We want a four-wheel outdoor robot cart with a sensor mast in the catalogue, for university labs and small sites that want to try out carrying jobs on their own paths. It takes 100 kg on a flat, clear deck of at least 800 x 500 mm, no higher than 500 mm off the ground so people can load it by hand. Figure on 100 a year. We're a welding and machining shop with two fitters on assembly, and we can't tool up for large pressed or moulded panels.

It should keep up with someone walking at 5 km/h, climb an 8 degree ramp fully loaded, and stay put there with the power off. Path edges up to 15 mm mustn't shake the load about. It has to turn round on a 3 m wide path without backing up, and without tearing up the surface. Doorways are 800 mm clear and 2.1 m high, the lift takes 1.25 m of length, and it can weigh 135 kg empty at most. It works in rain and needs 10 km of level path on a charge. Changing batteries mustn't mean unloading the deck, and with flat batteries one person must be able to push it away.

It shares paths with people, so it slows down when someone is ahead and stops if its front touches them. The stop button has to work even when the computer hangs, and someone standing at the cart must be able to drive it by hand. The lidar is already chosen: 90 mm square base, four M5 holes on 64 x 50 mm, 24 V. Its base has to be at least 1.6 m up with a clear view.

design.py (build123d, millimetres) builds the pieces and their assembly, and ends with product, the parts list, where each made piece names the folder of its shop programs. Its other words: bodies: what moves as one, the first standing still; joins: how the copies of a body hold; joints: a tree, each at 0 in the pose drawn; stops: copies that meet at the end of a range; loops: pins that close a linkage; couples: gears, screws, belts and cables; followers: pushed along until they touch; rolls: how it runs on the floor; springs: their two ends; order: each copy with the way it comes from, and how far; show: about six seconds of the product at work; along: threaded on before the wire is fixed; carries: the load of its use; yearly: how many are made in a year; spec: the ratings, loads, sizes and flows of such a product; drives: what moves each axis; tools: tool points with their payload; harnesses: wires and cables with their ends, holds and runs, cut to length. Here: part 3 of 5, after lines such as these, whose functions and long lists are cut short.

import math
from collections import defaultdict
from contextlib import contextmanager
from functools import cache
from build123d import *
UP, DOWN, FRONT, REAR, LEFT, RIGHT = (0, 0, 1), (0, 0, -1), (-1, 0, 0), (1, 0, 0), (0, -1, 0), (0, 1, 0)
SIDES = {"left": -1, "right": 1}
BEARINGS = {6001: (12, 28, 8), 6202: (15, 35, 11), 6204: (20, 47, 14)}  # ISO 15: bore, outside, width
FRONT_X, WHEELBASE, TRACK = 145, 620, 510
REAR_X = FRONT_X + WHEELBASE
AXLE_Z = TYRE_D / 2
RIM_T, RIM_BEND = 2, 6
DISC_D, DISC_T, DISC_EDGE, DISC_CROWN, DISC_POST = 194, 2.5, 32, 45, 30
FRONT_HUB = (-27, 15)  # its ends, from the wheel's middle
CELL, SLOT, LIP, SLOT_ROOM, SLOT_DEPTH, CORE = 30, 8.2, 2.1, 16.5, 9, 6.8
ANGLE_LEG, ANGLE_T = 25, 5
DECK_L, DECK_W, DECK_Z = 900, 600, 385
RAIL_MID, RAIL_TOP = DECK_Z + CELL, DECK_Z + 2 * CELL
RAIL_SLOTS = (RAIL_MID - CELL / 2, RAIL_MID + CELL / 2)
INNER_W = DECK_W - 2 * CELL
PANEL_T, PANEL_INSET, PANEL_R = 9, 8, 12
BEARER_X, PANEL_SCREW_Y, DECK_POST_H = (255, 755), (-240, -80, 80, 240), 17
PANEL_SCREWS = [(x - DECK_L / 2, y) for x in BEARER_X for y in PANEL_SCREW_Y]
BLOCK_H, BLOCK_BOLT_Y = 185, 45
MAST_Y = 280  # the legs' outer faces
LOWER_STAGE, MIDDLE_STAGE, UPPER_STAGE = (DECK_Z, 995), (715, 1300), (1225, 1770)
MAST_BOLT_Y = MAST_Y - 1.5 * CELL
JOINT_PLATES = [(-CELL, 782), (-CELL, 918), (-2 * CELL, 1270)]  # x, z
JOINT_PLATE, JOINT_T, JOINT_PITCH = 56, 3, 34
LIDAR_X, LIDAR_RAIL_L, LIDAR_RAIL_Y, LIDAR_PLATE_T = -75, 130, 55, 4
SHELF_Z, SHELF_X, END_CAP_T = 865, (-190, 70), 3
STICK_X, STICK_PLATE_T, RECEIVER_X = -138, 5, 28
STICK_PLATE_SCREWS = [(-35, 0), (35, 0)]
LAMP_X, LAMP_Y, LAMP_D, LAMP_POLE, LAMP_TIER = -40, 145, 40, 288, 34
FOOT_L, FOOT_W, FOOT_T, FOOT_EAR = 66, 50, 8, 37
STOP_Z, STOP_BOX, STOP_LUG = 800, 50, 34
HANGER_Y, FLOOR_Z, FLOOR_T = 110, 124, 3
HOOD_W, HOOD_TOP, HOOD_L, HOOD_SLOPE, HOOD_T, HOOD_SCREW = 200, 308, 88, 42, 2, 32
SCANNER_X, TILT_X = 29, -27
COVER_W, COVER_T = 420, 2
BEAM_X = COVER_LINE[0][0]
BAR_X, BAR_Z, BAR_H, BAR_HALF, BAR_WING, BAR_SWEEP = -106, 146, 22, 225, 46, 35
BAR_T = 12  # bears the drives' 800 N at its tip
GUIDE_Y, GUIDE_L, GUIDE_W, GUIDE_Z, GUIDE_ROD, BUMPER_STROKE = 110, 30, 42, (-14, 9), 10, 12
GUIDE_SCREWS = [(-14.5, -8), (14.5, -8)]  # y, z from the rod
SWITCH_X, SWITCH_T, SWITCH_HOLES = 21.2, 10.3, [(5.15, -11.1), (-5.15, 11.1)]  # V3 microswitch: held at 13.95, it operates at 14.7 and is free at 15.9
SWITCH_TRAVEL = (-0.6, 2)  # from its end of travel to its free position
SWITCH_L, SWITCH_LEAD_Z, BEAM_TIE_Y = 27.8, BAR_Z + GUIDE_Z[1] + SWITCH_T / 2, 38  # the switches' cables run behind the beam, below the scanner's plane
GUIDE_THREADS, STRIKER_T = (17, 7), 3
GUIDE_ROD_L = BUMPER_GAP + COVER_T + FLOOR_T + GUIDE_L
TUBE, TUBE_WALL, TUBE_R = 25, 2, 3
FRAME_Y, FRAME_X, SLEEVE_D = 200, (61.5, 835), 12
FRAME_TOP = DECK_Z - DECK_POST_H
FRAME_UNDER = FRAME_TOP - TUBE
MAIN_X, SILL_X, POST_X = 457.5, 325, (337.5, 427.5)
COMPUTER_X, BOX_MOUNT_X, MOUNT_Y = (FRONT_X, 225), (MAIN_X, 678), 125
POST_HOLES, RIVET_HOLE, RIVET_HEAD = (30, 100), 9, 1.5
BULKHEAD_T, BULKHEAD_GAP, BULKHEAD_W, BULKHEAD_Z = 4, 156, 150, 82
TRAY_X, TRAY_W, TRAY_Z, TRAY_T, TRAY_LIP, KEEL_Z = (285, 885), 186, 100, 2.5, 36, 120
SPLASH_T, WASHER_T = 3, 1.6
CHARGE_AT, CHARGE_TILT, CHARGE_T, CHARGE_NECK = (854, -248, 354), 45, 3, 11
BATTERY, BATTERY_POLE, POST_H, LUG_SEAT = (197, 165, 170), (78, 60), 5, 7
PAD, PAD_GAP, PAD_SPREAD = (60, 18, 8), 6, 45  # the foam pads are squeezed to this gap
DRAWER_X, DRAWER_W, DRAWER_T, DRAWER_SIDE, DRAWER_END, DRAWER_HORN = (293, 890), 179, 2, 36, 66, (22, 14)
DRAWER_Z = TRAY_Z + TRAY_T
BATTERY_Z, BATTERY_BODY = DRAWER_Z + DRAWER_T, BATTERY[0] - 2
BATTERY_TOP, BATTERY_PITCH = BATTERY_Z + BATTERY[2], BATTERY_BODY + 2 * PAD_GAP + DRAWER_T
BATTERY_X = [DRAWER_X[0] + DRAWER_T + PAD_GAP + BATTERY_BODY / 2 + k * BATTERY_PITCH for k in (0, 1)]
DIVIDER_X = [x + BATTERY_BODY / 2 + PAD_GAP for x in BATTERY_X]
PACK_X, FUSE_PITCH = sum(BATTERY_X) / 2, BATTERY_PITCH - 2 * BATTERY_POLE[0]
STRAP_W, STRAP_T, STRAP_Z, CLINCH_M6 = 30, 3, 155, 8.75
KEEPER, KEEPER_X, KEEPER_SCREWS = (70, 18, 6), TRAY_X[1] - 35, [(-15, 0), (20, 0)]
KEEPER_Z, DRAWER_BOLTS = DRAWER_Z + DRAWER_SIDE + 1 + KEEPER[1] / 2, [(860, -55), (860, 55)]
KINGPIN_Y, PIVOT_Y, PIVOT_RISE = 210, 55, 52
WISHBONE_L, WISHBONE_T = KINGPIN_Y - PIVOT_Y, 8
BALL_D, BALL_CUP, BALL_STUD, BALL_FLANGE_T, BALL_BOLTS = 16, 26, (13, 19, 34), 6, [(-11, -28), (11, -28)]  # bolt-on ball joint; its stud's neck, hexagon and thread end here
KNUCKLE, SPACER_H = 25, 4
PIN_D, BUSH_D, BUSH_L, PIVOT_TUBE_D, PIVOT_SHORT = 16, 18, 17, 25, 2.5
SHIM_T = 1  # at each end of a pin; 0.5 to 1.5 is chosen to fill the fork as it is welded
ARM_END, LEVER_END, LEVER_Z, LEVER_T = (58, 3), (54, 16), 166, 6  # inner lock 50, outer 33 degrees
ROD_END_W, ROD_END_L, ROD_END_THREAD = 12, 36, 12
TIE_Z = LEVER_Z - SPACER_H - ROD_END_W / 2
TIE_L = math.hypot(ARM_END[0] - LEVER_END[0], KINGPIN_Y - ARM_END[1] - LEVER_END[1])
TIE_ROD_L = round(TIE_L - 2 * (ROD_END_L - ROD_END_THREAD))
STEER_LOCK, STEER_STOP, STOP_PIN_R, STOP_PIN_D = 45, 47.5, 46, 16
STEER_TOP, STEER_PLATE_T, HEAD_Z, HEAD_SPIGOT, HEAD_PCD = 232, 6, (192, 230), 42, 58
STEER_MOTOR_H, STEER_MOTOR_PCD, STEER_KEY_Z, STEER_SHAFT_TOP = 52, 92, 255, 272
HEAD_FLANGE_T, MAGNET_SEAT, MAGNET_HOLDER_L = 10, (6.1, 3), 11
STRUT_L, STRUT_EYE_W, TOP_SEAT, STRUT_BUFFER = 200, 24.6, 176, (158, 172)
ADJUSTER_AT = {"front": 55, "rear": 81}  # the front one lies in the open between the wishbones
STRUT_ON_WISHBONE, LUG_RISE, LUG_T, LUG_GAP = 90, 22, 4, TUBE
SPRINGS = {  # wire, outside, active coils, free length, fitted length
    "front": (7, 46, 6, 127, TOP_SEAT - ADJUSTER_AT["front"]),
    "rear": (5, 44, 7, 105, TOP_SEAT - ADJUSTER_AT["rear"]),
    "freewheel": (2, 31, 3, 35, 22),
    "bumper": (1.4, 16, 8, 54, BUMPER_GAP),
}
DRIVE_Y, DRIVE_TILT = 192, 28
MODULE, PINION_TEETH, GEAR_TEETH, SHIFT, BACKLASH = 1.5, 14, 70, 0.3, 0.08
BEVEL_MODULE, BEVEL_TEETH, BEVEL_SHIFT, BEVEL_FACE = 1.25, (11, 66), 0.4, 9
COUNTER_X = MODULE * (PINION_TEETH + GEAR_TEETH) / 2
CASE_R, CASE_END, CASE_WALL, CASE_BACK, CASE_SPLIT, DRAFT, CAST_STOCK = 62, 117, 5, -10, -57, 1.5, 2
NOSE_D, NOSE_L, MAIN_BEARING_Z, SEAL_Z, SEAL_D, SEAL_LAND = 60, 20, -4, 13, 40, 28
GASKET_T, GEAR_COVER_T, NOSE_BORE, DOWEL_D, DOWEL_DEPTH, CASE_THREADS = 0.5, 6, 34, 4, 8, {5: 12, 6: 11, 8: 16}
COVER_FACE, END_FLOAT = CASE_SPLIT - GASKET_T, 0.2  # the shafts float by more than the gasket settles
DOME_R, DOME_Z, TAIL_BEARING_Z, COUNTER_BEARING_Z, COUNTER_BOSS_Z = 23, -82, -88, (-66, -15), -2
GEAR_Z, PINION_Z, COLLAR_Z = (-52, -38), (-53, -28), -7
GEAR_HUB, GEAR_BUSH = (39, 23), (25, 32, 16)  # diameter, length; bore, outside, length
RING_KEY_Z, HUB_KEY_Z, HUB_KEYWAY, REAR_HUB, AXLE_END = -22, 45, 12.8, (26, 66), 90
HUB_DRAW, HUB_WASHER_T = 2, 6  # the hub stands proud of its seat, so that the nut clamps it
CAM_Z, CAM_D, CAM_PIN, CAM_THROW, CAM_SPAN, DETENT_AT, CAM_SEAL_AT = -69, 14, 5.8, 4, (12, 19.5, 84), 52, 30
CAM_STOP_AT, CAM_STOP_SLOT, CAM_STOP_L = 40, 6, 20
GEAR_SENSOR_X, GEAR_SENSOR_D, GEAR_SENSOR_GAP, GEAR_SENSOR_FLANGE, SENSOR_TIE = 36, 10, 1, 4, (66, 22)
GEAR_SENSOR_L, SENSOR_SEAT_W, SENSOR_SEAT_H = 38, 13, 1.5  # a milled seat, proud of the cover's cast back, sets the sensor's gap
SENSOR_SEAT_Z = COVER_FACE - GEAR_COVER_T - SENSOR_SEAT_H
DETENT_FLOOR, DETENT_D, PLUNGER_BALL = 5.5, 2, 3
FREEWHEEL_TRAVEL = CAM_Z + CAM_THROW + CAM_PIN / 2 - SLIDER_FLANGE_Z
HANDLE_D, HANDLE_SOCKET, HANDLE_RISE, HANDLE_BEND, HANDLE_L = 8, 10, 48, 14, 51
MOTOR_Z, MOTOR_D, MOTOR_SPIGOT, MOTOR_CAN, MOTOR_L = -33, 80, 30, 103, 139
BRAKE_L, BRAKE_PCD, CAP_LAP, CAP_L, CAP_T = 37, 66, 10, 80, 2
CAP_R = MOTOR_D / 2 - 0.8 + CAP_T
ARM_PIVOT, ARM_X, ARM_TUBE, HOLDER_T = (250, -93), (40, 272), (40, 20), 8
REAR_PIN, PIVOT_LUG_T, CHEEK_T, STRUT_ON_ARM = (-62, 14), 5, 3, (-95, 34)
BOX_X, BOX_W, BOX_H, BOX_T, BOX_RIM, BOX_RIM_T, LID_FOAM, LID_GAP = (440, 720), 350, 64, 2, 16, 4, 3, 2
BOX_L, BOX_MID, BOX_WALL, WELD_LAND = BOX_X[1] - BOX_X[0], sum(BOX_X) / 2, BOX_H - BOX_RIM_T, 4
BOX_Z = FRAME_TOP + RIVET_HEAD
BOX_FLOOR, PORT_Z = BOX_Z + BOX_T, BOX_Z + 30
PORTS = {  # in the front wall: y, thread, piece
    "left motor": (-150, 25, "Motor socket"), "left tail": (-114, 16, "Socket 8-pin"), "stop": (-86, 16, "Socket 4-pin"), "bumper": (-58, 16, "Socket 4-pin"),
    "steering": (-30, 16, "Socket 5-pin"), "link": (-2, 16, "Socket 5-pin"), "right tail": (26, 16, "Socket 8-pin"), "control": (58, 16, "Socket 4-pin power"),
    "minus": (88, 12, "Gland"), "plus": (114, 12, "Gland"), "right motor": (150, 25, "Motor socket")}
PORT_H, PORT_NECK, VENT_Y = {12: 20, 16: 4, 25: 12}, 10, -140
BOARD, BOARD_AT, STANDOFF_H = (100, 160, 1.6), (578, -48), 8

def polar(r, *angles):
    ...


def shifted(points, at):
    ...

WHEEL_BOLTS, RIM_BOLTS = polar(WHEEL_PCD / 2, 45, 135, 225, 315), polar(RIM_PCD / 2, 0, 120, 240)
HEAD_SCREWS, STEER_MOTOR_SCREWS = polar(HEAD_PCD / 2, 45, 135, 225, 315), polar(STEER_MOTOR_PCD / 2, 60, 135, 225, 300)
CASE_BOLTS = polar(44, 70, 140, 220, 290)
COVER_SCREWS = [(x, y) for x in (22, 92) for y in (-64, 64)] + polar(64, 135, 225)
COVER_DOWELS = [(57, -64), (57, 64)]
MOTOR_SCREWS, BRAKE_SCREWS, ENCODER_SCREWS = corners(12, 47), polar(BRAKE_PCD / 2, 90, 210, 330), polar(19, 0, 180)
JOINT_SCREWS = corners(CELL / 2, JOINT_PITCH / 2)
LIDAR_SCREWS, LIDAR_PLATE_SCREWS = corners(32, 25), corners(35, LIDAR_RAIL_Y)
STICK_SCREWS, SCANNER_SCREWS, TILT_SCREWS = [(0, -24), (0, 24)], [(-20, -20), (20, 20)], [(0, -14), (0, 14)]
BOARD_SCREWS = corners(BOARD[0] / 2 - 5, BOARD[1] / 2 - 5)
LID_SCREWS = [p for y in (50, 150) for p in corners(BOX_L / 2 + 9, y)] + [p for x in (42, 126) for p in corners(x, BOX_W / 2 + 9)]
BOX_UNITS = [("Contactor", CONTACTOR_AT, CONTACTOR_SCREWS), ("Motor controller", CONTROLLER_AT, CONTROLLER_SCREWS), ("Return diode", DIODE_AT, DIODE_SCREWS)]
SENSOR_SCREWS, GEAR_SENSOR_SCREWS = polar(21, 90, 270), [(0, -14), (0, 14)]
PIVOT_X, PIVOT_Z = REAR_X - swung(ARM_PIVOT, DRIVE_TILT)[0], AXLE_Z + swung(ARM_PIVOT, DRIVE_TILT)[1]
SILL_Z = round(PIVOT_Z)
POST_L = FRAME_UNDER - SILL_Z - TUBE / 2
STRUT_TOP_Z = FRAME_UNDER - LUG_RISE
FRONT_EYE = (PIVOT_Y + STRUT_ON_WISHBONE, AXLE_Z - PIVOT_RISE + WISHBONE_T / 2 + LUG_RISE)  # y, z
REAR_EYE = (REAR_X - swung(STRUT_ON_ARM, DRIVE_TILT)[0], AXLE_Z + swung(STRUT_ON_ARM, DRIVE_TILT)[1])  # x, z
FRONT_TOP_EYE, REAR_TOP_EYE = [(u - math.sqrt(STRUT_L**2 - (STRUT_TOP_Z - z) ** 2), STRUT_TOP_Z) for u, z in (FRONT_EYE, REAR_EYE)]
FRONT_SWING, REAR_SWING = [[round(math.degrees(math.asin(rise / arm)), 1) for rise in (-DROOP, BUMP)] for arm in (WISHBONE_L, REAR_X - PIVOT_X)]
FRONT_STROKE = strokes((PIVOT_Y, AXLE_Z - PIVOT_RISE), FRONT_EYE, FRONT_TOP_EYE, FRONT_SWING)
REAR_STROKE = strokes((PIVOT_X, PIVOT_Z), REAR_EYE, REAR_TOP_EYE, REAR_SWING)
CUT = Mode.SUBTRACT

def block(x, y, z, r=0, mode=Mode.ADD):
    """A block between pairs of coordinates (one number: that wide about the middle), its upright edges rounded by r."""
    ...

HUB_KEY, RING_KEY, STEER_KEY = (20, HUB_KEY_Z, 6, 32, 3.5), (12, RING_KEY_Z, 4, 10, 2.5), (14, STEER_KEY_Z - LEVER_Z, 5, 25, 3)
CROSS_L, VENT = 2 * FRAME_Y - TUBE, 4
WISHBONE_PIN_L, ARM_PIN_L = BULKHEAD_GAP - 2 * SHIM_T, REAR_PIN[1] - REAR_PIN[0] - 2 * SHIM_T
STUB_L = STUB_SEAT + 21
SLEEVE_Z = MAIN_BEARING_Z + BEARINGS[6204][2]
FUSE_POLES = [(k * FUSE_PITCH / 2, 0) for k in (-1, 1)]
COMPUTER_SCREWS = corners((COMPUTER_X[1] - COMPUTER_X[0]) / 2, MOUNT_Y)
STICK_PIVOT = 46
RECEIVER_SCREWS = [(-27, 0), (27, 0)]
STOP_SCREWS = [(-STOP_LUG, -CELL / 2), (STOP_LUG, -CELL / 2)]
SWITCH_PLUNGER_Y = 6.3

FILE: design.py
def make_tube_plug():
    inside = TUBE - 2 * TUBE_WALL
    with BuildPart() as part:
        block(TUBE, TUBE, (0, 3), TUBE_R)
        block(inside, inside, (-11, 0), 2)
        block(inside - 4, inside - 4, (-11, 0), 1, CUT)
    return part.part


# ---------------------------------------------------------------- putting together

PLACES, BODIES = defaultdict(list), defaultdict(list, frame=[])
ORDER, JOINS, JOINTS, STOPS, LOOPS, COUPLES, FOLLOWERS, COILS, DRIVES, WHEELS, SENSOR_TIES, BEAM_TIES = ([] for _ in range(12))
BENCH = [{"at": Location(), "body": "frame", "steps": ORDER}]


def at(x=0, y=0, z=0, up=UP, across=None):
    """A place: the piece's z axis points along up, and its x axis along across."""
    return Plane((x, y, z), x_dir=across or (RIGHT if abs(Vector(up).X) > 0.5 else REAR), z_dir=up).location


def each(points, z=0, up=UP):
    return [at(x, y, z, up) for x, y in points]


def point(x=0, y=0, z=0):
    """A point of the present frame, in the product's."""
    return [round(v, 3) for v in (BENCH[-1]["at"] * Pos(x, y, z)).position]


def heading(way, place=Location()):
    frame = BENCH[-1]["at"] * place
    return [round(v, 6) for v in (frame * Pos(*way)).position - frame.position]


@contextmanager
def within(place=Location(), **changes):
    """What is put inside lies in this frame, and belongs to the body named."""
    BENCH.append({**BENCH[-1], "at": BENCH[-1]["at"] * place, **changes})
    yield
    BENCH.pop()


def lay(piece, place=Location(), body=None, **joins):
    """Places a copy, without a step of its own; joins such as weld=other tie it to other copies."""
    PLACES[piece].append(BENCH[-1]["at"] * place)
    copy = f"{piece}-{len(PLACES[piece])}"
    BODIES[body or BENCH[-1]["body"]].append(copy)
    for kind, others in joins.items():
        JOINS.extend([copy, other, kind] for other in ([others] if isinstance(others, str) else others))
    return copy


def fit(copies, *moves, place=Location(), **more):
    """A step of the order; the moves lead from the copies' place outward."""
    BENCH[-1]["steps"].append({"put": list(copies), **({"path": [heading(m, place) for m in moves]} if moves else {}), **more})


def put(piece, place=Location(), *moves, **more):
    """Places a copy and fits it by these moves of the present frame."""
    copy = lay(piece, place, **more)
    fit([copy], *moves)
    return copy


def drive_in(piece, places, travel, beyond=(), **more):
    """Like copies, such as screws, that go in together along their own axis; beyond leads on into the open."""
    copies = [lay(piece, place, **more) for place in places]
    fit(copies, tuple(Plane(places[0]).z_dir * travel), *beyond)
    return copies


def screws(piece, *places, beyond=()):
    """In metal, each screw that has no lock nut goes in with medium threadlocker"""
    return drive_in(piece, places, int(piece.rpartition("x")[2]) + 2, beyond)


def last(piece):
    return f"{piece}-{len(PLACES[piece])}"


@contextmanager
def group(name, *moves):
    """What is put inside is built aside, and then fitted by these moves."""
    steps = []
    with within(steps=steps):
        yield
    BENCH[-1]["steps"].append({"group": name, "steps": steps})
    if moves:
        fit(["@" + name], *moves)


def joint(name, kind, on, where=(0, 0, 0), axis=UP, **more):
    """A joint in the present frame; the body that it moves has its name."""
    JOINTS.append({"name": name, "type": kind, "on": on, "moves": name, "at": point(*where), "axis": heading(axis), **more})


def tree(joints, body="frame"):
    """The joints in order from the frame outward."""
    return [j for first in joints if first["on"] == body for j in (first, *tree(joints, first["moves"]))]


def stops(name, ends, *pairs):
    STOPS.extend({"joint": name, "at": end, "between": list(pair)} for end, pair in zip(ends, pairs))


def coil(kind, z, bodies, *moves):
    spring = put(f"{kind.capitalize()} spring", at(z=z), *moves, body="frame" if kind in ("front", "rear") else None)
    COILS.append({"copy": spring, "from": [bodies[0], point(z=z)], "to": [bodies[1], point(z=z + SPRINGS[kind][4])]})


def bearing(number, place, move, housing, turns_with):
    """Presses a bearing into its housing, and returns its inner ring."""
    rings = lay(f"Outer ring {number}", place, press=housing), lay(f"Inner ring {number}", place, turns_with)
    fit(rings, move)
    return rings[1]


def shaft_bearing(number, z, travel, spindle, stands_with):
    """Presses a bearing onto its shaft by the inner ring."""
    fit([lay(f"Outer ring {number}", at(z=z), stands_with), lay(f"Inner ring {number}", at(z=z), press=spindle)], (0, 0, travel))


def hammer_nuts(spots, nut="Hammer nut M6"):
    """A spot lies on a profile's face, with its x along the slot; the nut drops in and turns a quarter."""
    for spot in spots:
        turn = {"at": point(*spot.position), "axis": heading(UP, spot), "angle": 90}
        fit([lay(nut, spot * Pos(0, 0, -LIP))], (0, 0, 10), place=spot, turn=turn)


def through_bolted(piece, place, spots, move):
    """A profile with nuts in its own slots, bolted on through a deck rail."""
    with group(f"{piece.lower()} {len(PLACES[piece]) + 1}", move):
        put(piece, place)
        hammer_nuts(spots)
    screws("Flange bolt M6x35", *[spot * Pos(0, 0, CELL) for spot in spots])


@contextmanager
def slotted(spots, t, screw="Cap screw M6x10", nut="Hammer nut M6"):
    """Screws what is put inside, t thick, to nuts in the slots at these spots."""
    hammer_nuts(spots, nut)
    yield
    for way in dict.fromkeys(tuple(heading(UP, spot)) for spot in spots):
        screws(screw, *[spot * Pos(0, 0, t) for spot in spots if tuple(heading(UP, spot)) == way])


def bracket(cells, heel, leg, other_leg):
    """An angle bracket in the corner between two profiles. Each leg is its direction and that of the slots under it."""
    u, v = Vector(leg[0]), Vector(other_leg[0])
    rows = [Vector(heel) + u.cross(v) * (k - (cells - 1) / 2) * CELL for k in range(cells)]
    spots = [at(*(row + along * CELL / 2), out, slot) for along, out, slot in ((u, v, leg[1]), (v, u, other_leg[1])) for row in rows]
    with slotted(spots, ANGLE_T, "Button screw M6x12"):
        put("Wide bracket" if cells == 2 else "Narrow bracket", at(*heel, u.cross(v), leg[0]), tuple((u + v) * 12))


def rivet_nuts(tube, places):
    drive_in("Rivet nut", places, 14, crimp=tube)


CHARGE_PLACE = Pos(CHARGE_AT) * Rot(0, -CHARGE_TILT, 0)

def weld_frame():
    """MIG welded in a jig."""
    high, posts, members = FRAME_TOP - TUBE / 2, {}, {}
    rails = [lay("Frame rail", at(FRAME_X[0], s * FRAME_Y, high, REAR)) for s in (-1, 1)]
    fit(rails)
    for x, across in ((FRAME_X[0] + TUBE / 2, DOWN), (REAR_TOP_EYE[0], REAR)):
        members[x] = put("End member", at(x, -CROSS_L / 2, high, RIGHT, across), (0, 0, 40), weld=rails)
    front, rear = members.values()
    for x in COMPUTER_X + BOX_MOUNT_X:
        members[x] = put("Cross member", at(x, -CROSS_L / 2, high, RIGHT, FRONT), (0, 0, 40), weld=rails)
    for s, rail in zip((-1, 1), rails):
        drive_in("Crush sleeve", each([(x, s * FRAME_Y) for x in BEARER_X], FRAME_UNDER), 30, weld=rail)
        for x in (-LUG_GAP / 2 - LUG_T, LUG_GAP / 2):
            put("Strut hanger", at(FRONT_X + x, s * FRONT_TOP_EYE[0], STRUT_TOP_Z, REAR, LEFT), (0, 0, -40), weld=members[FRONT_X])
        for y, way, tube in ((DRIVE_Y, s, rail), (DRIVE_Y - LUG_GAP, -s, rear)):
            put("Strut lug", at(REAR_TOP_EYE[0], s * y, STRUT_TOP_Z, (0, way, 0), (way, 0, 0)), (0, 0, -40), weld=tube)
        for x, across in zip(POST_X, (RIGHT, REAR)):
            posts[x, s] = put("Frame post", at(x, s * FRAME_Y, FRAME_UNDER - POST_L, UP, across), (0, 0, -40), weld=rail)
        put("Sill", at(SILL_X, s * FRAME_Y, SILL_Z, REAR), (0, 0, -40), weld=[posts[x, s] for x in POST_X])
        outrigger = put("Outrigger", at(MAIN_X, s * TRAY_W / 2, SILL_Z, (0, s, 0)), (0, 0, -40), weld=last("Sill"))
        put("Drop tube", at(MAIN_X, s * (TRAY_W + TUBE) / 2, TRAY_Z, UP, (s, 0, 0)), (0, 0, -40), weld=outrigger)
        for y, way in zip(REAR_PIN, (-s, s)):
            put("Pivot lug", at(PIVOT_X, s * (DRIVE_Y + y), PIVOT_Z, (0, way, 0), (0, 0, way)), (40, 0, 0), weld=outrigger)
    drops = ["Drop tube-1", "Drop tube-2"]
    with group("steering plate"):
        shelf = put("Steering plate", at(FRONT_X, 0, STEER_TOP - STEER_PLATE_T))
        put("Stop pin", at(FRONT_X - STOP_PIN_R, 0, STEER_TOP, DOWN), (0, 0, -20), weld=shelf)
    for x, tube in ((-BULKHEAD_GAP / 2 - BULKHEAD_T, front), (BULKHEAD_GAP / 2, members[COMPUTER_X[1]])):
        put("Bulkhead", at(FRONT_X + x, 0, AXLE_Z, REAR), (0, 0, -40), weld=[tube, shelf])
    fit(["@steering plate"], (0, -300, 0))
    tray = put("Battery tray", at(z=TRAY_Z), (0, 0, -80), weld=drops)
    main = put("Main member", at(MAIN_X, -TRAY_W / 2 - TUBE, TRAY_Z - TUBE / 2, RIGHT), (0, 0, -40), weld=[*drops, tray])
    put("Keel link", at(TRAY_X[0], 0, KEEL_Z, FRONT), (0, -150, 0), weld=[tray, "Bulkhead-2"])
    put("Charge bracket", CHARGE_PLACE, (0, -20, 0), weld=rails[0])

    for x in COMPUTER_X + BOX_MOUNT_X:
        rivet_nuts(members[x], each([(x, -MOUNT_Y), (x, MOUNT_Y)], FRAME_TOP))
    rivet_nuts(front, [at(FRAME_X[0], s * HANGER_Y, high, FRONT) for s in (-1, 1)])
    rivet_nuts(posts[POST_X[1], 1], [at(POST_X[1], FRAME_Y + TUBE / 2, FRAME_UNDER - POST_L + z, RIGHT) for z in POST_HOLES])
    drive_in("Clinch nut M6", each(DRAWER_BOLTS, TRAY_Z, DOWN), 5, press=tray)
    for s, rail, sill, outrigger in zip((-1, 1), rails, ("Sill-1", "Sill-2"), ("Outrigger-1", "Outrigger-2")):
        rivet_nuts(posts[POST_X[0], s], [at(SILL_X, s * FRAME_Y, FRAME_UNDER - POST_L + z, FRONT) for z in POST_HOLES])
        ends = [(rail, FRAME_X[0], FRAME_Y, high, FRONT), (rail, FRAME_X[1], FRAME_Y, high, REAR), (sill, SILL_X, FRAME_Y, SILL_Z, FRONT),
                (outrigger, MAIN_X, FRAME_Y + TUBE / 2, SILL_Z, (0, s, 0)), (outrigger, MAIN_X, TRAY_W / 2, SILL_Z, (0, -s, 0)), (main, MAIN_X, TRAY_W / 2 + TUBE, TRAY_Z - TUBE / 2, (0, s, 0))]
        for tube, x, y, z, out in ends:
            drive_in("Tube plug", [at(x, s * y, z, out)], 15, press=tube)


def lay_key(piece, key, spindle, z=0):
    d, middle, _, _, depth = key
    drive_in(piece, [at(d / 2 - depth, 0, z + middle, REAR, UP)], 8, press=spindle)


def fit_steering():
    with within(at(FRONT_X)):
        with group("steering head", (0, 0, -205)):
            housing = put("Steering housing", at(z=HEAD_Z[0]))
            rings = [bearing(6202, at(z=HEAD_Z[0]), (0, 0, -15), housing, "steering")]
            put("Steering spacer", at(z=HEAD_Z[0] + BEARINGS[6202][2]), (0, 0, 40), body="steering")
            rings.append(bearing(6202, at(z=HEAD_Z[1] - BEARINGS[6202][2]), (0, 0, 15), housing, "steering"))
            with within(body="steering"):
                with group("steering shaft", (0, 0, -100)):
                    spindle = put("Steering shaft", at(z=LEVER_Z), press=rings)
                    put("Steering lever", at(z=LEVER_Z), (0, 0, -10), weld=spindle)
                put("Circlip 15", at(z=HEAD_Z[1]), (0, 0, 60), snap=spindle)
                lay_key("Steering key", STEER_KEY, spindle, LEVER_Z)
                holder = put("Magnet holder", at(z=STEER_SHAFT_TOP), (0, 0, 6), glue=spindle)
                put("Sensor magnet", at(z=STEER_SHAFT_TOP + MAGNET_HOLDER_L - MAGNET_SEAT[1]), (0, 0, 6), glue=holder)
        screws("Countersunk screw M5x16", *each(HEAD_SCREWS, STEER_TOP))
        unit = [lay("Steering gearmotor", at(z=STEER_TOP)), lay("Steering output", at(z=STEER_TOP), "steering")]
        fit(unit, (0, 0, 52), (150, 0, 0), (0, 0, 100))
        screws("Cap screw M6x12", *each(STEER_MOTOR_SCREWS, STEER_TOP + 6))
        put("Angle sensor", at(z=STEER_TOP + STEER_MOTOR_H), (0, 0, 5), (0, -100, 0))
        screws("Cap screw M4x10", *each(SENSOR_SCREWS, STEER_TOP + STEER_MOTOR_H + 3))
        joint("steering", "hinge", "frame", (0, 0, HEAD_Z[0]), range=[-STEER_LOCK, STEER_LOCK])
        DRIVES.append({"joint": "steering", "by": unit, "rated": 25, "peak": 35, "speed": 60, "brake": False})  # its worm holds


def build_strut(name, kind, arm, stroke):
    """A coil-over damper, built aside; the present frame lies in its lower eye."""
    title, tube, rod = kind.capitalize(), f"{name} damper", f"{name} damper rod"
    with group(f"{name} strut"):
        body, piston, buffer = lay(f"{title} damper body", body=tube), lay(f"{title} damper rod", body=rod), lay(f"{title} bump stop", body=rod)
        fit([body, piston, buffer])
        coil(kind, ADJUSTER_AT[kind], (tube, rod), (0, 0, -195))
        put("Spring adjuster", at(z=ADJUSTER_AT[kind]), (0, 0, -100), body=tube)
    ends = [-stroke[1], stroke[0]]
    joint(tube, "hinge", arm, axis=REAR)
    joint(rod, "slide", tube, (0, 0, ADJUSTER_AT[kind]), range=ends)
    stops(rod, ends, (buffer, body), (piston, body))
    LOOPS.append({"between": [rod, "frame"], "at": point(z=STRUT_L), "axis": heading(REAR)})


def bolt_eye(z, body, near=LUG_T, far=LUG_T):
    with within(body=body):
        screws("Flange bolt M8x50" if near == HOLDER_T else "Flange bolt M8x45", at(LUG_GAP / 2 + near, 0, z, REAR))
        drive_in("Lock nut M8", [at(-LUG_GAP / 2 - far, 0, z, FRONT)], 14)


def bush_pivot(tube, piece, length):
    """Bushes and pin for the pivot tube that lies along the present frame's z axis; the pin begins at z = 0."""
    for z, out in ((PIVOT_SHORT / 2, DOWN), (length - PIVOT_SHORT / 2, UP)):
        drive_in("Pivot bush", [at(z=z, up=out)], 20, press=tube)
    put(piece, at(), (0, 0, length + 5), body="frame")


def fit_wishbone(name, piece, k, corner):
    """k is 1 for the lower wishbone and -1 for the upper. Returns the place of its ball joint."""
    place, z = corner * at(0, PIVOT_Y, -k * (PIVOT_RISE + WISHBONE_T / 2), (0, 0, k), (k, 0, 0)), -k * PIVOT_RISE
    with within(place, body=name), group(name, (0, 200, 0)):
        pivot = at(-WISHBONE_PIN_L / 2, 0, WISHBONE_T / 2, REAR)
        arm = put(piece)
        tube = put("Wishbone tube", pivot * at(z=PIVOT_SHORT / 2), (0, -20, 0), weld=arm)
        for x in (-LUG_GAP / 2 - LUG_T, LUG_GAP / 2) if k > 0 else ():
            put("Strut lug", at(x, STRUT_ON_WISHBONE, WISHBONE_T + LUG_RISE, REAR), (0, 0, 20), weld=arm)
        with within(pivot):
            bush_pivot(tube, "Wishbone pin", WISHBONE_PIN_L)
    with within(corner):
        for way in (-1, 1):
            put("Pivot shim", at(way * WISHBONE_PIN_L / 2, PIVOT_Y, z, (way, 0, 0)), (0, 40, 0))
            screws("Flange bolt M10x20", at(way * (BULKHEAD_GAP / 2 + BULKHEAD_T), PIVOT_Y, z, (way, 0, 0)))
    return place * at(0, WISHBONE_L, WISHBONE_T / 2)


def fit_wheel(name):
    """The present frame lies in the wheel's middle, with z outward."""
    with group(f"{name} assembly", (0, 0, 120)):
        put("Rim half", at(up=DOWN))
        tyre = put("Tyre", at(), (0, 0, 80), press=last("Rim half"))
        put("Rim half", at(), (0, 0, 50), press=tyre)
        drive_in("Disc standoff", each(RIM_BOLTS, RIM_T), 40)
        screws("Cap screw M6x12", *each(RIM_BOLTS, -RIM_T, DOWN))
    screws("Flange bolt M8x16", *each(WHEEL_BOLTS, RIM_T))
    put("Wheel disc", at(), (0, 0, 30))
    screws("Button screw M6x12", *each(RIM_BOLTS, RIM_T + DISC_POST + DISC_T))
    WHEELS.append([name, tyre])


def fit_tie_rod(side, s, knuckle):
    name = f"{side} tie rod"
    inner, outer = Vector(FRONT_X + LEVER_END[0], s * LEVER_END[1], TIE_Z), Vector(FRONT_X + ARM_END[0], s * (KINGPIN_Y - ARM_END[1]), TIE_Z)
    ends = [(at(*inner, UP, outer - inner), "steering"), (at(*outer, UP, inner - outer), knuckle)]
    for eye, body in ends:
        put("Rod end spacer", eye * at(z=ROD_END_W / 2), (0, 0, -10), body=body)
    with within(body=name), group(name, (0, 0, -10), (0, s * 260, 0)):
        put("Tie rod", ends[0][0] * at((TIE_L - TIE_ROD_L) / 2, up=REAR))
        for eye, body in ends:
            with within(eye):
                put("Jam nut", at(ROD_END_L, up=REAR), (-20, 0, 0))
                fit([lay("Rod end"), lay("Rod end ball", body=body)], (-16, 0, 0))
    for eye, body in ends:
        with within(eye, body=body):
            screws("Cap screw M8x35", at(z=-ROD_END_W / 2, up=DOWN))
        way_out = [(0, s * 16, 0), (0, 0, -12), (0, s * 145, 0), (0, 0, 250)] if body == "steering" else []
        drive_in("Lock nut M8", [eye * at(z=LEVER_Z + LEVER_T - TIE_Z)], 14, way_out, body=body)
    joint(name, "ball", "steering", inner, tuple((outer - inner).normalized()))  # the steering and the wishbone set its range
    LOOPS.append({"between": [name, knuckle], "at": point(*outer), "type": "ball"})


def fit_front_corner(side, s):
    lower, upper, knuckle, wheel = (f"{side} {n}" for n in ("wishbone", "upper wishbone", "kingpin", "front wheel"))
    corner = at(FRONT_X, 0, AXLE_Z, UP, (s, 0, 0))  # y points outward
    strut = at(FRONT_X, s * FRONT_EYE[0], FRONT_EYE[1], (0, s * (FRONT_TOP_EYE[0] - FRONT_EYE[0]), STRUT_TOP_Z - FRONT_EYE[1]), REAR)
    balls = {upper: fit_wishbone(upper, "Upper wishbone", -1, corner)}
    with within(strut):
        build_strut(f"{side} front", "front", lower, FRONT_STROKE)
        fit([f"@{side} front strut"], (0, 0, -250))
        bolt_eye(STRUT_L, "frame")
    balls[lower] = fit_wishbone(lower, "Lower wishbone", 1, corner)
    with within(strut):
        bolt_eye(0, lower)
    with within(corner):
        joint(lower, "hinge", "frame", (0, PIVOT_Y, -PIVOT_RISE), REAR, range=FRONT_SWING)
        joint(upper, "hinge", "frame", (0, PIVOT_Y, PIVOT_RISE), REAR)
    with within(body=knuckle), group(knuckle, (0, s * 70, 0)):
        with within(corner * at(0, KINGPIN_Y)):
            upright = put("Knuckle")
            put("Steering arm", at(z=LEVER_Z - AXLE_Z + LEVER_T * (s > 0), up=(0, 0, -s), across=(s, 0, 0)), (s * 20, 0, 0), weld=upright)
            put("Stub axle", at(0, -KNUCKLE / 2, 0, RIGHT), (0, -STUB_L - 5, 0), press=upright)
        for name, ball in balls.items():
            fit([lay("Ball joint cup", ball, name), lay("Ball joint stud", ball), lay("Ball joint boot", ball)], (0, 0, -18), place=ball)
    for name, ball in balls.items():
        with within(ball, body=name):
            screws("Flange bolt M6x16", *each(BALL_BOLTS, -WISHBONE_T / 2 - BALL_FLANGE_T, DOWN))
    with within(corner * at(0, KINGPIN_Y), body=knuckle):
        put("Stub collar", at(0, KNUCKLE / 2, 0, RIGHT), (0, 75, 0))
        joint(knuckle, "ball", lower, (0, 0, -PIVOT_RISE))
        LOOPS.append({"between": [knuckle, upper], "at": point(z=PIVOT_RISE), "type": "ball"})
    fit_tie_rod(side, s, knuckle)
    with within(at(FRONT_X, s * TRACK / 2, AXLE_Z, (0, s, 0)), body=wheel):
        (inner, outer), width = FRONT_HUB, BEARINGS[6202][2]
        with group(f"{side} front hub", (0, 0, 70)):
            hub = put("Front hub")
            bearing(6202, at(z=inner), (0, 0, -15), hub, knuckle)
            put("Hub spacer", at(z=inner + width), (0, 0, 40), body=knuckle)
            bearing(6202, at(z=outer - width), (0, 0, 15), hub, knuckle)
        put("Washer M12", at(z=outer), (0, 0, 25), body=knuckle)
        put("Lock nut M12", at(z=outer + 2.5), (0, 0, 25), body=knuckle)
        joint(wheel, "hinge", knuckle, axis=(0, 0, -s))


def fit_freewheel(side, s, arm):
    """The cam enters the cover from above; its handle points to the rear while the wheel is driven, and swings inboard to free it."""
    name, ball = f"{side} freewheel", f"{side} detent"
    with within(at(0, 0, CAM_Z, (0, s, 0), DOWN), body=name):
        with group(name, (0, 0, 60)):
            cam = put("Freewheel cam")
            handle = at(z=CAM_SPAN[2] - HANDLE_SOCKET, across=(0, s, 0))
            lever = put("Freewheel handle", handle, (0, 0, 15), weld=cam)
            drive_in("Handle grip", [handle * at(HANDLE_BEND + HANDLE_L, 0, HANDLE_RISE + HANDLE_BEND, REAR)], 30, press=lever)
            put("Cam O-ring", at(z=CAM_SEAL_AT), (0, 0, -30))
        pin, = drive_in("Cam pin", [at(0, s * (1 - CAM_D / 2), CAM_STOP_AT, (0, s, 0))], CAM_D + 1, [(40, 0, 0)], press=cam)
    dimple = at(0, s * DETENT_AT, CAM_Z - DETENT_FLOOR - math.sqrt(PLUNGER_BALL**2 - DETENT_D**2) / 2, DOWN)
    plunger = lay("Plunger body", dimple), lay("Plunger ball", dimple, ball)
    fit(plunger, (0, 0, -15))
    joint(name, "hinge", arm, (0, s * DETENT_AT, CAM_Z), (0, -1, 0), range=[0, 180], holds_by=[plunger[1], cam])
    stops(name, (0, 180), (pin, last("Gear cover")), (pin, last("Gear cover")))
    joint(ball, "slide", arm, dimple.position, DOWN, range=[0, 0.9])
    stops(ball, (0, 0.9), plunger, plunger)
    FOLLOWERS.append({"joint": ball, "between": [plunger[1], cam], "toward": -1})
    return cam


def fit_motor(s, rotor, turned):
    shaft_place = at(COUNTER_X, 0, MOTOR_Z, REAR, UP) * Rot(0, 0, turned)
    on_shaft = lambda z: shaft_place * at(z=CASE_END - COUNTER_X + z)
    case, tail = at(CASE_END, 0, MOTOR_Z, REAR, (0, 0, -s)), MOTOR_L + BRAKE_L
    can, _, armature = motor = lay("Motor can", case), lay("Motor end bell", case), lay("Motor armature", shaft_place, rotor)
    fit(motor, (40, 0, 0))
    screws("Cap screw M6x16", *[case * p for p in each(MOTOR_SCREWS, 8)])
    fit([lay("Brake body", case * at(z=MOTOR_L)), lay("Brake rotor", on_shaft(MOTOR_L), rotor, press=armature)], (55, 0, 0))
    screws("Cap screw M4x45", *[case * p for p in each(BRAKE_SCREWS, tail)])
    fit([lay("Encoder body", case * at(z=tail)), lay("Encoder wheel", on_shaft(tail), rotor, press=armature)], (20, 0, 0))
    with within(case):
        screws("Cap screw M3x8", *each(ENCODER_SCREWS, tail + 3))
        put("Tail cap", at(z=MOTOR_L - CAP_LAP), (0, 0, CAP_L))
        put("Grommet", at(z=MOTOR_L - CAP_LAP + CAP_L), (0, 0, 10))
        for k in (-1, 1):
            screws("Button screw M4x10", at(k * CAP_R, 0, MOTOR_L - CAP_LAP / 2, (k, 0, 0)))
    return can, armature


def build_gearbox(side, s, arm, wheel):
    """In the drive unit's frame. The axle's key points to the rear, and the other gears are turned to mesh with it.

    The case is packed with grease, and the motor's flange is bedded on sealant
    """
    counter, rotor, gear, slider = (f"{side} {n}" for n in ("countershaft", "rotor", "gear lift", "slider"))
    spur, bevel = GEAR_TEETH / PINION_TEETH, BEVEL_TEETH[1] / BEVEL_TEETH[0]
    axle_turn = s * (180 - DRIVE_TILT)
    counter_turn = -spur * (axle_turn - 180 / GEAR_TEETH)
    with group(f"{side} drive unit", (0, 0, -160)):
        case = put("Gear case")
        with group(f"{side} gear set", (0, 0, -150)):  # both shafts go in together, in mesh
            with within(Rot(0, 0, axle_turn), body=wheel):
                axle = put("Rear axle")
                with within(body=gear), group(f"{side} output gear", (0, 0, 145)):
                    output = put("Output gear", at(z=GEAR_Z[0]))
                    put("Gear bush", at(z=GEAR_Z[0] + GEAR_HUB[1] - GEAR_BUSH[2]), (0, 0, 20), press=output)
                coil("freewheel", GEAR_Z[0] + GEAR_HUB[1], (gear, wheel), (0, 0, 120))
                put("Axle collar", at(z=COLLAR_Z), (0, 0, 100))
                shaft_bearing(6204, MAIN_BEARING_Z, 95, axle, arm)
                lifter = put("Freewheel slider", at(z=GEAR_Z[0]), (0, 0, -40), body=slider)
                shaft_bearing(6202, TAIL_BEARING_Z + END_FLOAT, -15, axle, arm)
            with within(at(COUNTER_X) * Rot(0, 0, counter_turn), body=counter), group(counter, (*polar(40, -counter_turn)[0], 0)):
                pinion = put("Countershaft")
                lay_key("Ring gear key", RING_KEY, pinion)
                ring = put("Ring gear", at(z=MOTOR_Z), (0, 0, 25), press=pinion)
                shaft_bearing(6001, COUNTER_BEARING_Z[1], 12, pinion, arm)
                shaft_bearing(6001, COUNTER_BEARING_Z[0] + END_FLOAT, -12, pinion, arm)
        drive_in("Dowel", each(COVER_DOWELS, CASE_SPLIT + DOWEL_DEPTH, DOWN), 12, press=case)
        put("Case gasket", at(z=COVER_FACE), (0, 0, -35))
        with group(f"{side} gear cover", (0, 0, -40)):
            cover = put("Gear cover")
            put("Cover plug", at(0, -s * (CAM_STOP_AT - CAM_STOP_SLOT / 2), CAM_Z, (0, s, 0)), (0, -s * 50, 0), glue=cover)
            with within(at(GEAR_SENSOR_X, 0, SENSOR_SEAT_Z, DOWN)):
                put("Gear sensor", at(), (0, 0, 15))
                screws("Cap screw M4x10", *each(GEAR_SENSOR_SCREWS, GEAR_SENSOR_FLANGE))
                SENSOR_TIES.append(put("Tie mount", at(SENSOR_TIE[0], -s * SENSOR_TIE[1], -SENSOR_SEAT_H), (0, 0, 8), glue=cover))
        screws("Cap screw M5x16", *each(COVER_SCREWS, COVER_FACE - GEAR_COVER_T, DOWN))
        put("Shaft seal", at(z=SEAL_Z), (0, 0, 80), press=case)  # from outside, and clear of the keyseat
        put("Seal sleeve", at(z=SLEEVE_Z), (0, 0, 80), body=wheel)
        cam = fit_freewheel(side, s, arm)
        can, armature = fit_motor(s, rotor, -bevel * counter_turn)
    joint(wheel, "hinge", arm, (0, 0, MAIN_BEARING_Z), (0, 0, -s))
    joint(counter, "hinge", arm, (COUNTER_X, 0, MOTOR_Z), (0, 0, -s))
    joint(rotor, "hinge", arm, (CASE_END, 0, MOTOR_Z), (s, 0, 0))
    COUPLES.append({"follows": counter, "drive": wheel, "ratio": -spur, "between": [pinion, output]})
    COUPLES.append({"follows": rotor, "drive": counter, "ratio": bevel, "between": [armature, ring]})
    DRIVES.append({"joint": wheel, "by": [can, armature], "rated": 17, "peak": 60, "speed": 636, "brake": True})  # 30 to 1 at 90%: 11 A and 38 A
    for name, pair in ((slider, [lifter, cam]), (gear, [output, lifter])):
        joint(name, "slide", wheel, (0, 0, GEAR_Z[0]), range=[0, FREEWHEEL_TRAVEL])
        FOLLOWERS.append({"joint": name, "between": pair, "toward": -1})
    return axle


def fit_rear_corner(side, s):
    arm, wheel = f"{side} arm", f"{side} drive"
    (ahead, rise), handed = polar(1, DRIVE_TILT)[0], lambda p, z, **axes: at(p[0], s * p[1], z, **axes)
    drive = at(REAR_X, s * DRIVE_Y, AXLE_Z, (0, s, 0), (-ahead, 0, rise))  # its y points up on the right side, down on the left
    strut = at(REAR_EYE[0], s * (DRIVE_Y - LUG_GAP / 2), REAR_EYE[1], (REAR_TOP_EYE[0] - REAR_EYE[0], 0, STRUT_TOP_Z - REAR_EYE[1]), (0, s, 0))
    with group(arm, (170, 0, 0), (0, 0, -60), (250, 0, 0)), within(drive, body=arm):
        tube = put("Trailing arm", handed((ARM_X[0], ARM_PIVOT[1]), -ARM_TUBE[1] / 2, up=REAR))
        holder = put("Drive holder", at(z=HOLDER_T * (s < 0), up=(0, 0, s)), (0, 0, 20), weld=tube)
        put("Strut cheek", handed(STRUT_ON_ARM, 0, up=DOWN, across=(-s, 0, 0)), (0, 0, -20), weld=holder)
        with within(handed(ARM_PIVOT, REAR_PIN[0] + SHIM_T)):
            bush_pivot(put("Arm pivot tube", at(z=PIVOT_SHORT / 2), (0, 0, -40), weld=tube), "Arm pin", ARM_PIN_L)
        axle = build_gearbox(side, s, arm, wheel)
        screws("Flange bolt M8x20", *each(CASE_BOLTS, HOLDER_T))
    for y, way in zip(REAR_PIN, (-1, 1)):
        put("Pivot shim", at(PIVOT_X, s * (DRIVE_Y + y), PIVOT_Z, (0, -s * way, 0), DOWN), (0, 0, -40))
        screws("Flange bolt M10x20", at(PIVOT_X, s * (DRIVE_Y + y + way * PIVOT_LUG_T), PIVOT_Z, (0, s * way, 0)), beyond=[(0, s * way * 40, 0), (0, 0, 220)])
    joint(arm, "hinge", "frame", (PIVOT_X, s * (DRIVE_Y + sum(REAR_PIN) / 2), PIVOT_Z), LEFT, range=REAR_SWING)
    with within(strut):
        build_strut(f"{side} rear", "rear", arm, REAR_STROKE)
        fit([f"@{side} rear strut"], (0, -s * 25, 0), (0, -s * 60, -20))
        bolt_eye(0, arm, HOLDER_T, CHEEK_T)
        bolt_eye(STRUT_L, "frame")
    with within(at(REAR_X, s * TRACK / 2, AXLE_Z, (0, s, 0)), body=wheel):
        inward = DRIVE_Y - TRACK / 2
        lay_key("Hub key", HUB_KEY, axle, inward)
        put("Rear hub", at(), (0, 0, 70))
        put("Heavy washer M12", at(z=inward + REAR_HUB[1]), (0, 0, 25))
        put("Lock nut M12", at(z=inward + REAR_HUB[1] + HUB_WASHER_T), (0, 0, 25))


def pack_pole(k):
    """The pack's minus pole at the front (k = -1) or its plus pole at the rear (k = 1); x points the way of its cable."""
    return at(PACK_X + k * (BATTERY_PITCH / 2 + BATTERY_POLE[0]), BATTERY_POLE[1], BATTERY_TOP, UP, LEFT)


def fit_batteries():
    """The pack is strapped and wired in its drawer on the bench. Unplugged, it draws out to the rear as far as the keepers."""
    low, front = BATTERY_Z + DRAWER_SIDE / 2, DRAWER_X[0] + DRAWER_T
    with group("battery drawer", (620, 0, 0)):
        drawer = put("Battery drawer", at(z=DRAWER_Z))
        middle, rear = [put("Drawer divider", at(x, 0, DRAWER_Z, REAR), (0, 0, 60), weld=drawer) for x in DIVIDER_X]
        faces = [(drawer, front, REAR), (rear, DIVIDER_X[1], FRONT), (middle, DIVIDER_X[0], FRONT), (middle, DIVIDER_X[0] + DRAWER_T, REAR)]
        for wall, x, out in faces[:2]:
            drive_in("Clinch nut M6", [at(x, 0, STRAP_Z, out)], 5, press=wall)
        for wall, x, out in faces:
            drive_in("Battery pad", [at(x, s * PAD_SPREAD, low, out) for s in (-1, 1)], 30, [(0, 0, 80)], glue=wall)
        for s in (-1, 1):
            drive_in("Battery pad", [at(x, s * (DRAWER_W / 2 - DRAWER_T), low, (0, -s, 0)) for x in BATTERY_X], 30, [(0, 0, 80)], glue=drawer)
        for x in BATTERY_X:
            put("Battery", at(x, 0, BATTERY_Z), (0, 0, 200))
        # The upper pads are laid on the batteries with their adhesive outward, and stay on the strap from then on
        fit([lay("Battery pad", at(x + k * PAD_SPREAD, 0, BATTERY_TOP), glue="Battery strap-1") for x in BATTERY_X for k in (-1, 1)], (0, 0, 40))
        put("Battery strap", at(PACK_X, 0, BATTERY_TOP + PAD_GAP), (0, 0, 160))
        for k in (-1, 1):
            screws("Button screw M6x10", at(PACK_X + k * (PACK_X - DRAWER_X[0] + STRAP_T), 0, STRAP_Z, (k, 0, 0)))
        for k, battery in ((-1, "Battery-1"), (1, "Battery-2")):
            put("Pole nut", pack_pole(k) * at(z=LUG_SEAT), (0, 0, 14))
            put("Pole boot", pack_pole(k), (0, 0, 25), press=battery)
        with within(at(PACK_X, BATTERY_POLE[1], BATTERY_TOP)):  # the link goes on last, and comes off first
            put("Link fuse", at(), (0, 0, 20))
            nuts = drive_in("Pole nut", each(FUSE_POLES, LUG_SEAT), 14)
            put("Fuse boot", at(), (0, 0, 25), press=nuts)
    for s in (-1, 1):
        with within(at(KEEPER_X, s * (TRAY_W / 2 - TRAY_T), KEEPER_Z, (0, -s, 0))):
            put("Drawer keeper", at(), (0, s * 60, 0))
            screws("Button screw M6x10", *each(KEEPER_SCREWS, -TRAY_T, DOWN))
    screws("Flange bolt M6x16", *each(DRAWER_BOLTS, BATTERY_Z))
    foot = FRAME_UNDER - POST_L
    with within(at(POST_X[1], FRAME_Y + TUBE / 2 + RIVET_HEAD, foot, RIGHT, FRONT)):
        put("Isolator", at(), (0, 0, 30))
        screws("Flange bolt M6x20", *each([(0, z) for z in POST_HOLES], 4))
    for s in (-1, 1):
        face = SILL_X - RIVET_HEAD
        put("Splash cover", at(face - SPLASH_T * (s > 0), s * FRAME_Y, foot, (s, 0, 0), (0, s, 0)), (0, s * 120, 0))
        spots = [at(face - SPLASH_T, s * FRAME_Y, foot + z, FRONT) for z in POST_HOLES]
        drive_in("Large washer M6", spots, 5)
        screws("Button screw M6x20", *[spot * at(z=WASHER_T) for spot in spots])


def fit_port(piece, thread, place):
    drive_in(piece, [place], PORT_NECK + 2)
    drive_in(f"Gland nut M{thread}", [place * at(z=-BOX_T, up=DOWN)], PORT_NECK)


def fit_control_box():
    with group("control box", (0, 0, 80)):
        box = put("Control box", at(BOX_MID, 0, BOX_Z))
        sides = [put("Box side", at(BOX_MID, s * BOX_W / 2, BOX_Z, (0, -s, 0), (s, 0, 0)), (0, s * 20, 0), weld=box) for s in (-1, 1)]
        rim = put("Box rim", at(BOX_MID, 0, BOX_Z + BOX_WALL), (0, 0, 20), weld=[box, *sides])
        drive_in("Lid stop", each(shifted(LID_SCREWS, (BOX_MID, 0)), BOX_Z + BOX_WALL), -8, press=rim)
        drive_in("Blind nut", each([p for _, spot, pattern in BOX_UNITS for p in shifted(pattern, spot)], BOX_Z, DOWN), 3, press=box)
        drive_in("Board standoff", each(shifted(BOARD_SCREWS, BOARD_AT), BOX_Z), -10, press=box)  # pressing clinches the sheet into the grooves of nuts and standoffs
        for y, thread, piece in PORTS.values():
            fit_port(piece, thread, at(BOX_X[0], y, PORT_Z, FRONT))
        fit_port("Vent plug", 12, at(BOX_X[1], VENT_Y, PORT_Z, REAR))
        for piece, spot, pattern in BOX_UNITS:
            fit([lay(name, at(*spot, BOX_FLOOR)) for name in [piece] + ["Precharge resistor"] * (piece == "Contactor")], (0, 0, 70))
            screws("Button screw M4x10", *each(shifted(pattern, spot), BOX_FLOOR + 3))
        put("Base board", at(*BOARD_AT, BOX_Z + STANDOFF_H), (0, 0, 70))
        screws("Cap screw M3x6", *each(shifted(BOARD_SCREWS, BOARD_AT), BOX_Z + STANDOFF_H + BOARD[2]))
    mounts = [(x, s * MOUNT_Y) for x in BOX_MOUNT_X for s in (-1, 1)]
    for spot in each(mounts, BOX_FLOOR):
        fit([lay("Seal ring", spot), lay("Seal lip", spot)], (0, 0, 70))
    screws("Button screw M6x20", *each(mounts, BOX_FLOOR + 1))
    with within(at(sum(COMPUTER_X) / 2, 0, BOX_Z)):
        put("Computer", at(), (0, 0, 30))
        screws("Button screw M6x20", *each(COMPUTER_SCREWS, 3))
    with within(CHARGE_PLACE):
        put("Charging socket", at(), (0, 0, -15))
        put("Socket nut", at(z=CHARGE_T), (0, 0, 12))

def close_up():
    with within(at(BOX_MID, 0, BOX_Z + BOX_H)):
        put("Lid gasket", at(), (0, 0, 30))
        put("Box lid", at(z=LID_GAP), (0, 0, 30))
        screws("Button screw M4x10", *each(LID_SCREWS, LID_GAP + BOX_T))
    with slotted([at(DECK_L / 2 + x, y, RAIL_TOP, UP, RIGHT) for x, y in PANEL_SCREWS], PANEL_T, "Countersunk screw M5x16", "Hammer nut M5"):
        put("Deck panel", at(DECK_L / 2, 0, RAIL_TOP), (0, 0, 150))


def fit_deck():
    feet = [(x, s * FRAME_Y) for x in BEARER_X for s in (-1, 1)]
    drive_in("Deck post", each(feet, FRAME_TOP), 20)
    with group("deck", (0, 0, 100)):
        fit([lay("Side rail", at(CELL, s * (DECK_W - CELL) / 2, RAIL_MID, REAR, UP)) for s in (-1, 1)])
        for piece, x, inward in (("Front rail", CELL / 2, 1), ("Deck bearer", BEARER_X[0], 1), ("Deck bearer", BEARER_X[1], -1), ("Rear rail", DECK_L - CELL / 2, -1)):
            with group(f"rail at {x:g}", (0, 0, 70)):
                put(piece, at(x, -INNER_W / 2, RAIL_MID, RIGHT, UP))
                for s in (-1, 1) if x in BEARER_X else ():
                    put("Slot nut M8", at(x, s * FRAME_Y, DECK_Z + LIP, DOWN, RIGHT), (0, s * 90, 0))
            for s in (-1, 1):
                bracket(2, (x + inward * CELL / 2, s * INNER_W / 2, RAIL_MID), ((inward, 0, 0), REAR), ((0, -s, 0), RIGHT))
        for s, rail in ((-1, "Side rail-1"), (1, "Side rail-2")):
            for x, k in ((0, 1), (DECK_L, -1)):
                put("Corner cap", at(x, s * (DECK_W - CELL) / 2, RAIL_MID, (k, 0, 0), (0, 0, -k * s)), (-k * 45, 0, 0), glue=rail)
    for s in (-1, 1):
        screws("Flange bolt M8x50", *each([(x, s * FRAME_Y) for x in BEARER_X], FRAME_UNDER, DOWN), beyond=[(0, s * 150, 0)])
    spots = [at(DECK_L, s * BLOCK_BOLT_Y, z, FRONT, UP) for s in (-1, 1) for z in RAIL_SLOTS]
    through_bolted("Rear block", at(DECK_L + CELL / 2, 0, DECK_Z, UP, RIGHT), spots, (30, 0, 0))
    put("Wide end cap", at(DECK_L + CELL / 2, 0, DECK_Z + BLOCK_H, UP, RIGHT), (0, 0, 12), press="Rear block-1")


def fit_bumper():
    """Two sprung rods carry the bar. Their strikers hold the switches closed, and leave them at a touch."""
    back = BEAM_X + FLOOR_T
    put("Bumper cover", at(BEAM_X, 0, BAR_Z), (-20, 0, 0))
    for s in (-1, 1):
        put("Guide block", at(back, s * GUIDE_Y, BAR_Z), (0, 0, 50))
        screws("Cap screw M5x20", *[at(BEAM_X - COVER_T, s * GUIDE_Y + y, BAR_Z + z, FRONT) for y, z in GUIDE_SCREWS])
    with within(body="bumper"), group("bumper", (-100, 0, 0)):
        bar = put("Bumper bar", at(BAR_X, 0, BAR_Z))
        for s in (-1, 1):
            with within(at(BAR_X + BAR_T, s * GUIDE_Y, BAR_Z, REAR)):
                put("Guide rod", at(), (0, 0, 10))
                screws("Countersunk screw M5x20", at(z=-BAR_T, up=DOWN))
                coil("bumper", 0, ("bumper", "frame"), (0, 0, GUIDE_ROD_L + 5))
        put("Bumper rubber", at(BAR_X, -BAR_HALF, BAR_Z, RIGHT, FRONT), (-20, 0, 0), glue=bar)
        out, swept = polar(1, BAR_SWEEP)[0]
        for s in (-1, 1):
            put("Bumper end rubber", at(BAR_X, s * BAR_HALF, BAR_Z, (swept, s * out, 0), (-out, s * swept, 0)), (0, s * 20, 0), glue=bar)
    for side, s in SIDES.items():
        name = f"{side} bumper switch"
        with within(at(back + SWITCH_X, s * GUIDE_Y, BAR_Z + GUIDE_Z[1])):
            switch = lay("Switch body"), lay("Switch plunger", body=name)
            fit(switch, (0, 0, 40))
            screws("Cap screw M3x16", *each(SWITCH_HOLES, SWITCH_T))
            joint(name, "slide", "frame", (5, SWITCH_PLUNGER_Y, SWITCH_T / 2), REAR, range=list(SWITCH_TRAVEL))
        with within(at(back + GUIDE_L, s * GUIDE_Y, BAR_Z, REAR), body="bumper"):
            striker = put("Switch striker", at(), (0, 0, 10))
            screws("Cap screw M5x12", at(z=STRIKER_T))
        stops(name, SWITCH_TRAVEL, switch, switch)
        FOLLOWERS.append({"joint": name, "between": [switch[1], striker], "toward": 1})
    joint("bumper", "slide", "frame", (back, GUIDE_Y, BAR_Z), REAR, range=[0, BUMPER_STROKE])
    stops("bumper", (0, BUMPER_STROKE), (striker, last("Guide block")), (last("Guide rod"), "Bumper cover-1"))


def fit_sensor_bay():
    with slotted([at(CELL, s * HANGER_Y, z, REAR) for s in (-1, 1) for z in RAIL_SLOTS], CELL, "Flange bolt M6x35"):
        drive_in("Hanger", [at(1.5 * CELL, s * HANGER_Y, FLOOR_Z, UP, RIGHT) for s in (-1, 1)], RAIL_TOP - FLOOR_Z + 10)
    screws("Flange bolt M6x45", *[at(CELL, s * HANGER_Y, FRAME_TOP - TUBE / 2, FRONT) for s in (-1, 1)])
    with group("sensor floor", (0, 0, -3), (-150, 0, 0)):
        floor = put("Sensor floor", at(z=FLOOR_Z))
        BEAM_TIES.extend(drive_in("Tie mount", [at(BEAM_X + FLOOR_T, s * BEAM_TIE_Y, SWITCH_LEAD_Z, REAR, RIGHT) for s in (-1, 1)], 8, glue=floor))
        fit_bumper()
        for piece, x, pattern in (("Scanner", SCANNER_X, SCANNER_SCREWS), ("Tilt sensor", TILT_X, TILT_SCREWS)):
            put(piece, at(x, 0, FLOOR_Z), (0, 0, 70))
            screws("Cap screw M4x10", *each(shifted(pattern, (x, 0)), FLOOR_Z - FLOOR_T, DOWN))
    screws("Flange bolt M8x20", *each([(1.5 * CELL, s * HANGER_Y) for s in (-1, 1)], FLOOR_Z - FLOOR_T, DOWN))
    with slotted([at(CELL, s * HANGER_Y, HOOD_TOP - HOOD_SCREW, FRONT, UP) for s in (-1, 1)], HOOD_T):
        put("Scanner hood", at(CELL, 0, HOOD_TOP), (-60, 0, 0))


def fit_controls():
    half = CELL / 2
    put("Stand upright", at(-half, 0, DECK_Z), (-30, 0, 0))
    shelf = put("Shelf arm", at(SHELF_X[0], 0, SHELF_Z + half, REAR), (0, 0, 30))
    for x, out in zip(SHELF_X, (FRONT, REAR)):
        drive_in("End cap", [at(x, 0, SHELF_Z + half, out)], 12, press=shelf)
    for s in (-1, 1):
        bracket(2, (0, s * half, RAIL_MID), (FRONT, UP), ((0, s, 0), RIGHT))
        bracket(1, (s * half - half, 0, SHELF_Z), (DOWN, UP), ((s, 0, 0), REAR))
    with within(at(STICK_X, 0, SHELF_Z + CELL)):
        with slotted(each(STICK_PLATE_SCREWS), STICK_PLATE_T, "Countersunk screw M6x12"):
            put("Joystick plate", at(), (0, 0, 20))
        pivot = STICK_PLATE_T + STICK_PIVOT
        unit = lay("Joystick case", at(z=STICK_PLATE_T)), lay("Joystick stick", at(z=pivot), "joystick")
        fit(unit, (0, 0, 20))
        screws("Cap screw M5x12", *each(STICK_SCREWS, 0, DOWN))
        joint("joystick", "ball", "frame", (0, 0, pivot), range=[-12, 12], holds_by=list(unit))  # its own spring centres it, and the stick does not twist
    with within(at(RECEIVER_X, 0, SHELF_Z + CELL)), slotted(each(RECEIVER_SCREWS), 3):
        put("Radio receiver", at(), (0, 0, 20))
    with slotted([at(0, LAMP_Y - FOOT_EAR, z, FRONT) for z in RAIL_SLOTS], FOOT_T, "Flange bolt M6x16"):
        with within(at(LAMP_X, LAMP_Y, RAIL_TOP)), group("lamp", (-40, 0, 0)):
            put("Lamp foot")
            tiers = [lay(f"{colour} lamp tier", at(z=LAMP_POLE + k * LAMP_TIER)) for k, colour in enumerate(("Green", "Amber", "Red"))]
            fit([lay("Lamp pole"), *tiers], (0, 0, 20))
            drive_in("Lamp nut", [at(z=-FOOT_T, up=DOWN)], 60)
    with within(at(-CELL, 2 * CELL - MAST_Y, STOP_Z, RIGHT, DOWN)), slotted(each(STOP_SCREWS), 3):  # on the mast's left leg, beside the joystick
        face = at(z=STOP_BOX + 4)
        box, collar, button = unit = lay("Stop box"), lay("Stop collar", face), lay("Stop button", face, "stop button")
        fit(unit, (0, 0, 30))
        joint("stop button", "slide", "frame", face.position, DOWN, range=[0, 5], holds_by=[button, box])
        stops("stop button", (0, 5), (button, collar), (button, box))


def fit_mast():
    half, top = CELL / 2, UPPER_STAGE[1]
    for s in (-1, 1):
        stage = at(-half, s * (MAST_Y - CELL), DECK_Z, UP, RIGHT)
        through_bolted("Lower stage", stage, [at(0, s * MAST_BOLT_Y, z, REAR, UP) for z in RAIL_SLOTS], (-30, 0, 0))
        bracket(2, (0, s * (MAST_Y - 2 * CELL), RAIL_MID), (FRONT, UP), ((0, -s, 0), RIGHT))
        put("Middle stage", at(-CELL - half, s * (MAST_Y - half), MIDDLE_STAGE[0]), (-30, 0, 0))
        put("Upper stage", at(LIDAR_X, s * (MAST_Y - half), UPPER_STAGE[0]), (-30, 0, 0))
        for x, z in JOINT_PLATES:
            with within(at(x, s * MAST_Y, z, (0, s, 0))), slotted([at(*p, 0, UP, RIGHT) for p in JOINT_SCREWS], JOINT_T):
                put("Joint plate", at(), (0, 0, 20))
    put("Top bar", at(LIDAR_X, CELL - MAST_Y, top - half, RIGHT), (0, 0, 40))
    for s in (-1, 1):
        bracket(1, (LIDAR_X, s * (MAST_Y - CELL), top - CELL), (DOWN, UP), ((0, -s, 0), RIGHT))
        put("Lidar rail", at(LIDAR_X - LIDAR_RAIL_L / 2, s * LIDAR_RAIL_Y, top + half, REAR), (0, 0, 30))
        for k in (-1, 1):
            bracket(1, (LIDAR_X + k * half, s * LIDAR_RAIL_Y, top), (DOWN, RIGHT), ((k, 0, 0), REAR))
    with within(at(LIDAR_X, 0, top + CELL)), slotted(each(LIDAR_PLATE_SCREWS), LIDAR_PLATE_T), group("lidar", (0, 0, 30)):
        put("Lidar plate")
        fit([lay(piece, at(z=LIDAR_PLATE_T)) for piece in ("Lidar base", "Lidar window")], (0, 0, 20))
        screws("Cap screw M5x12", *each(LIDAR_SCREWS, 0, DOWN))


weld_frame()
FRAME_STEPS = len(ORDER)
fit_steering()
for side in SIDES.items():
    fit_rear_corner(*side)
fit_batteries()
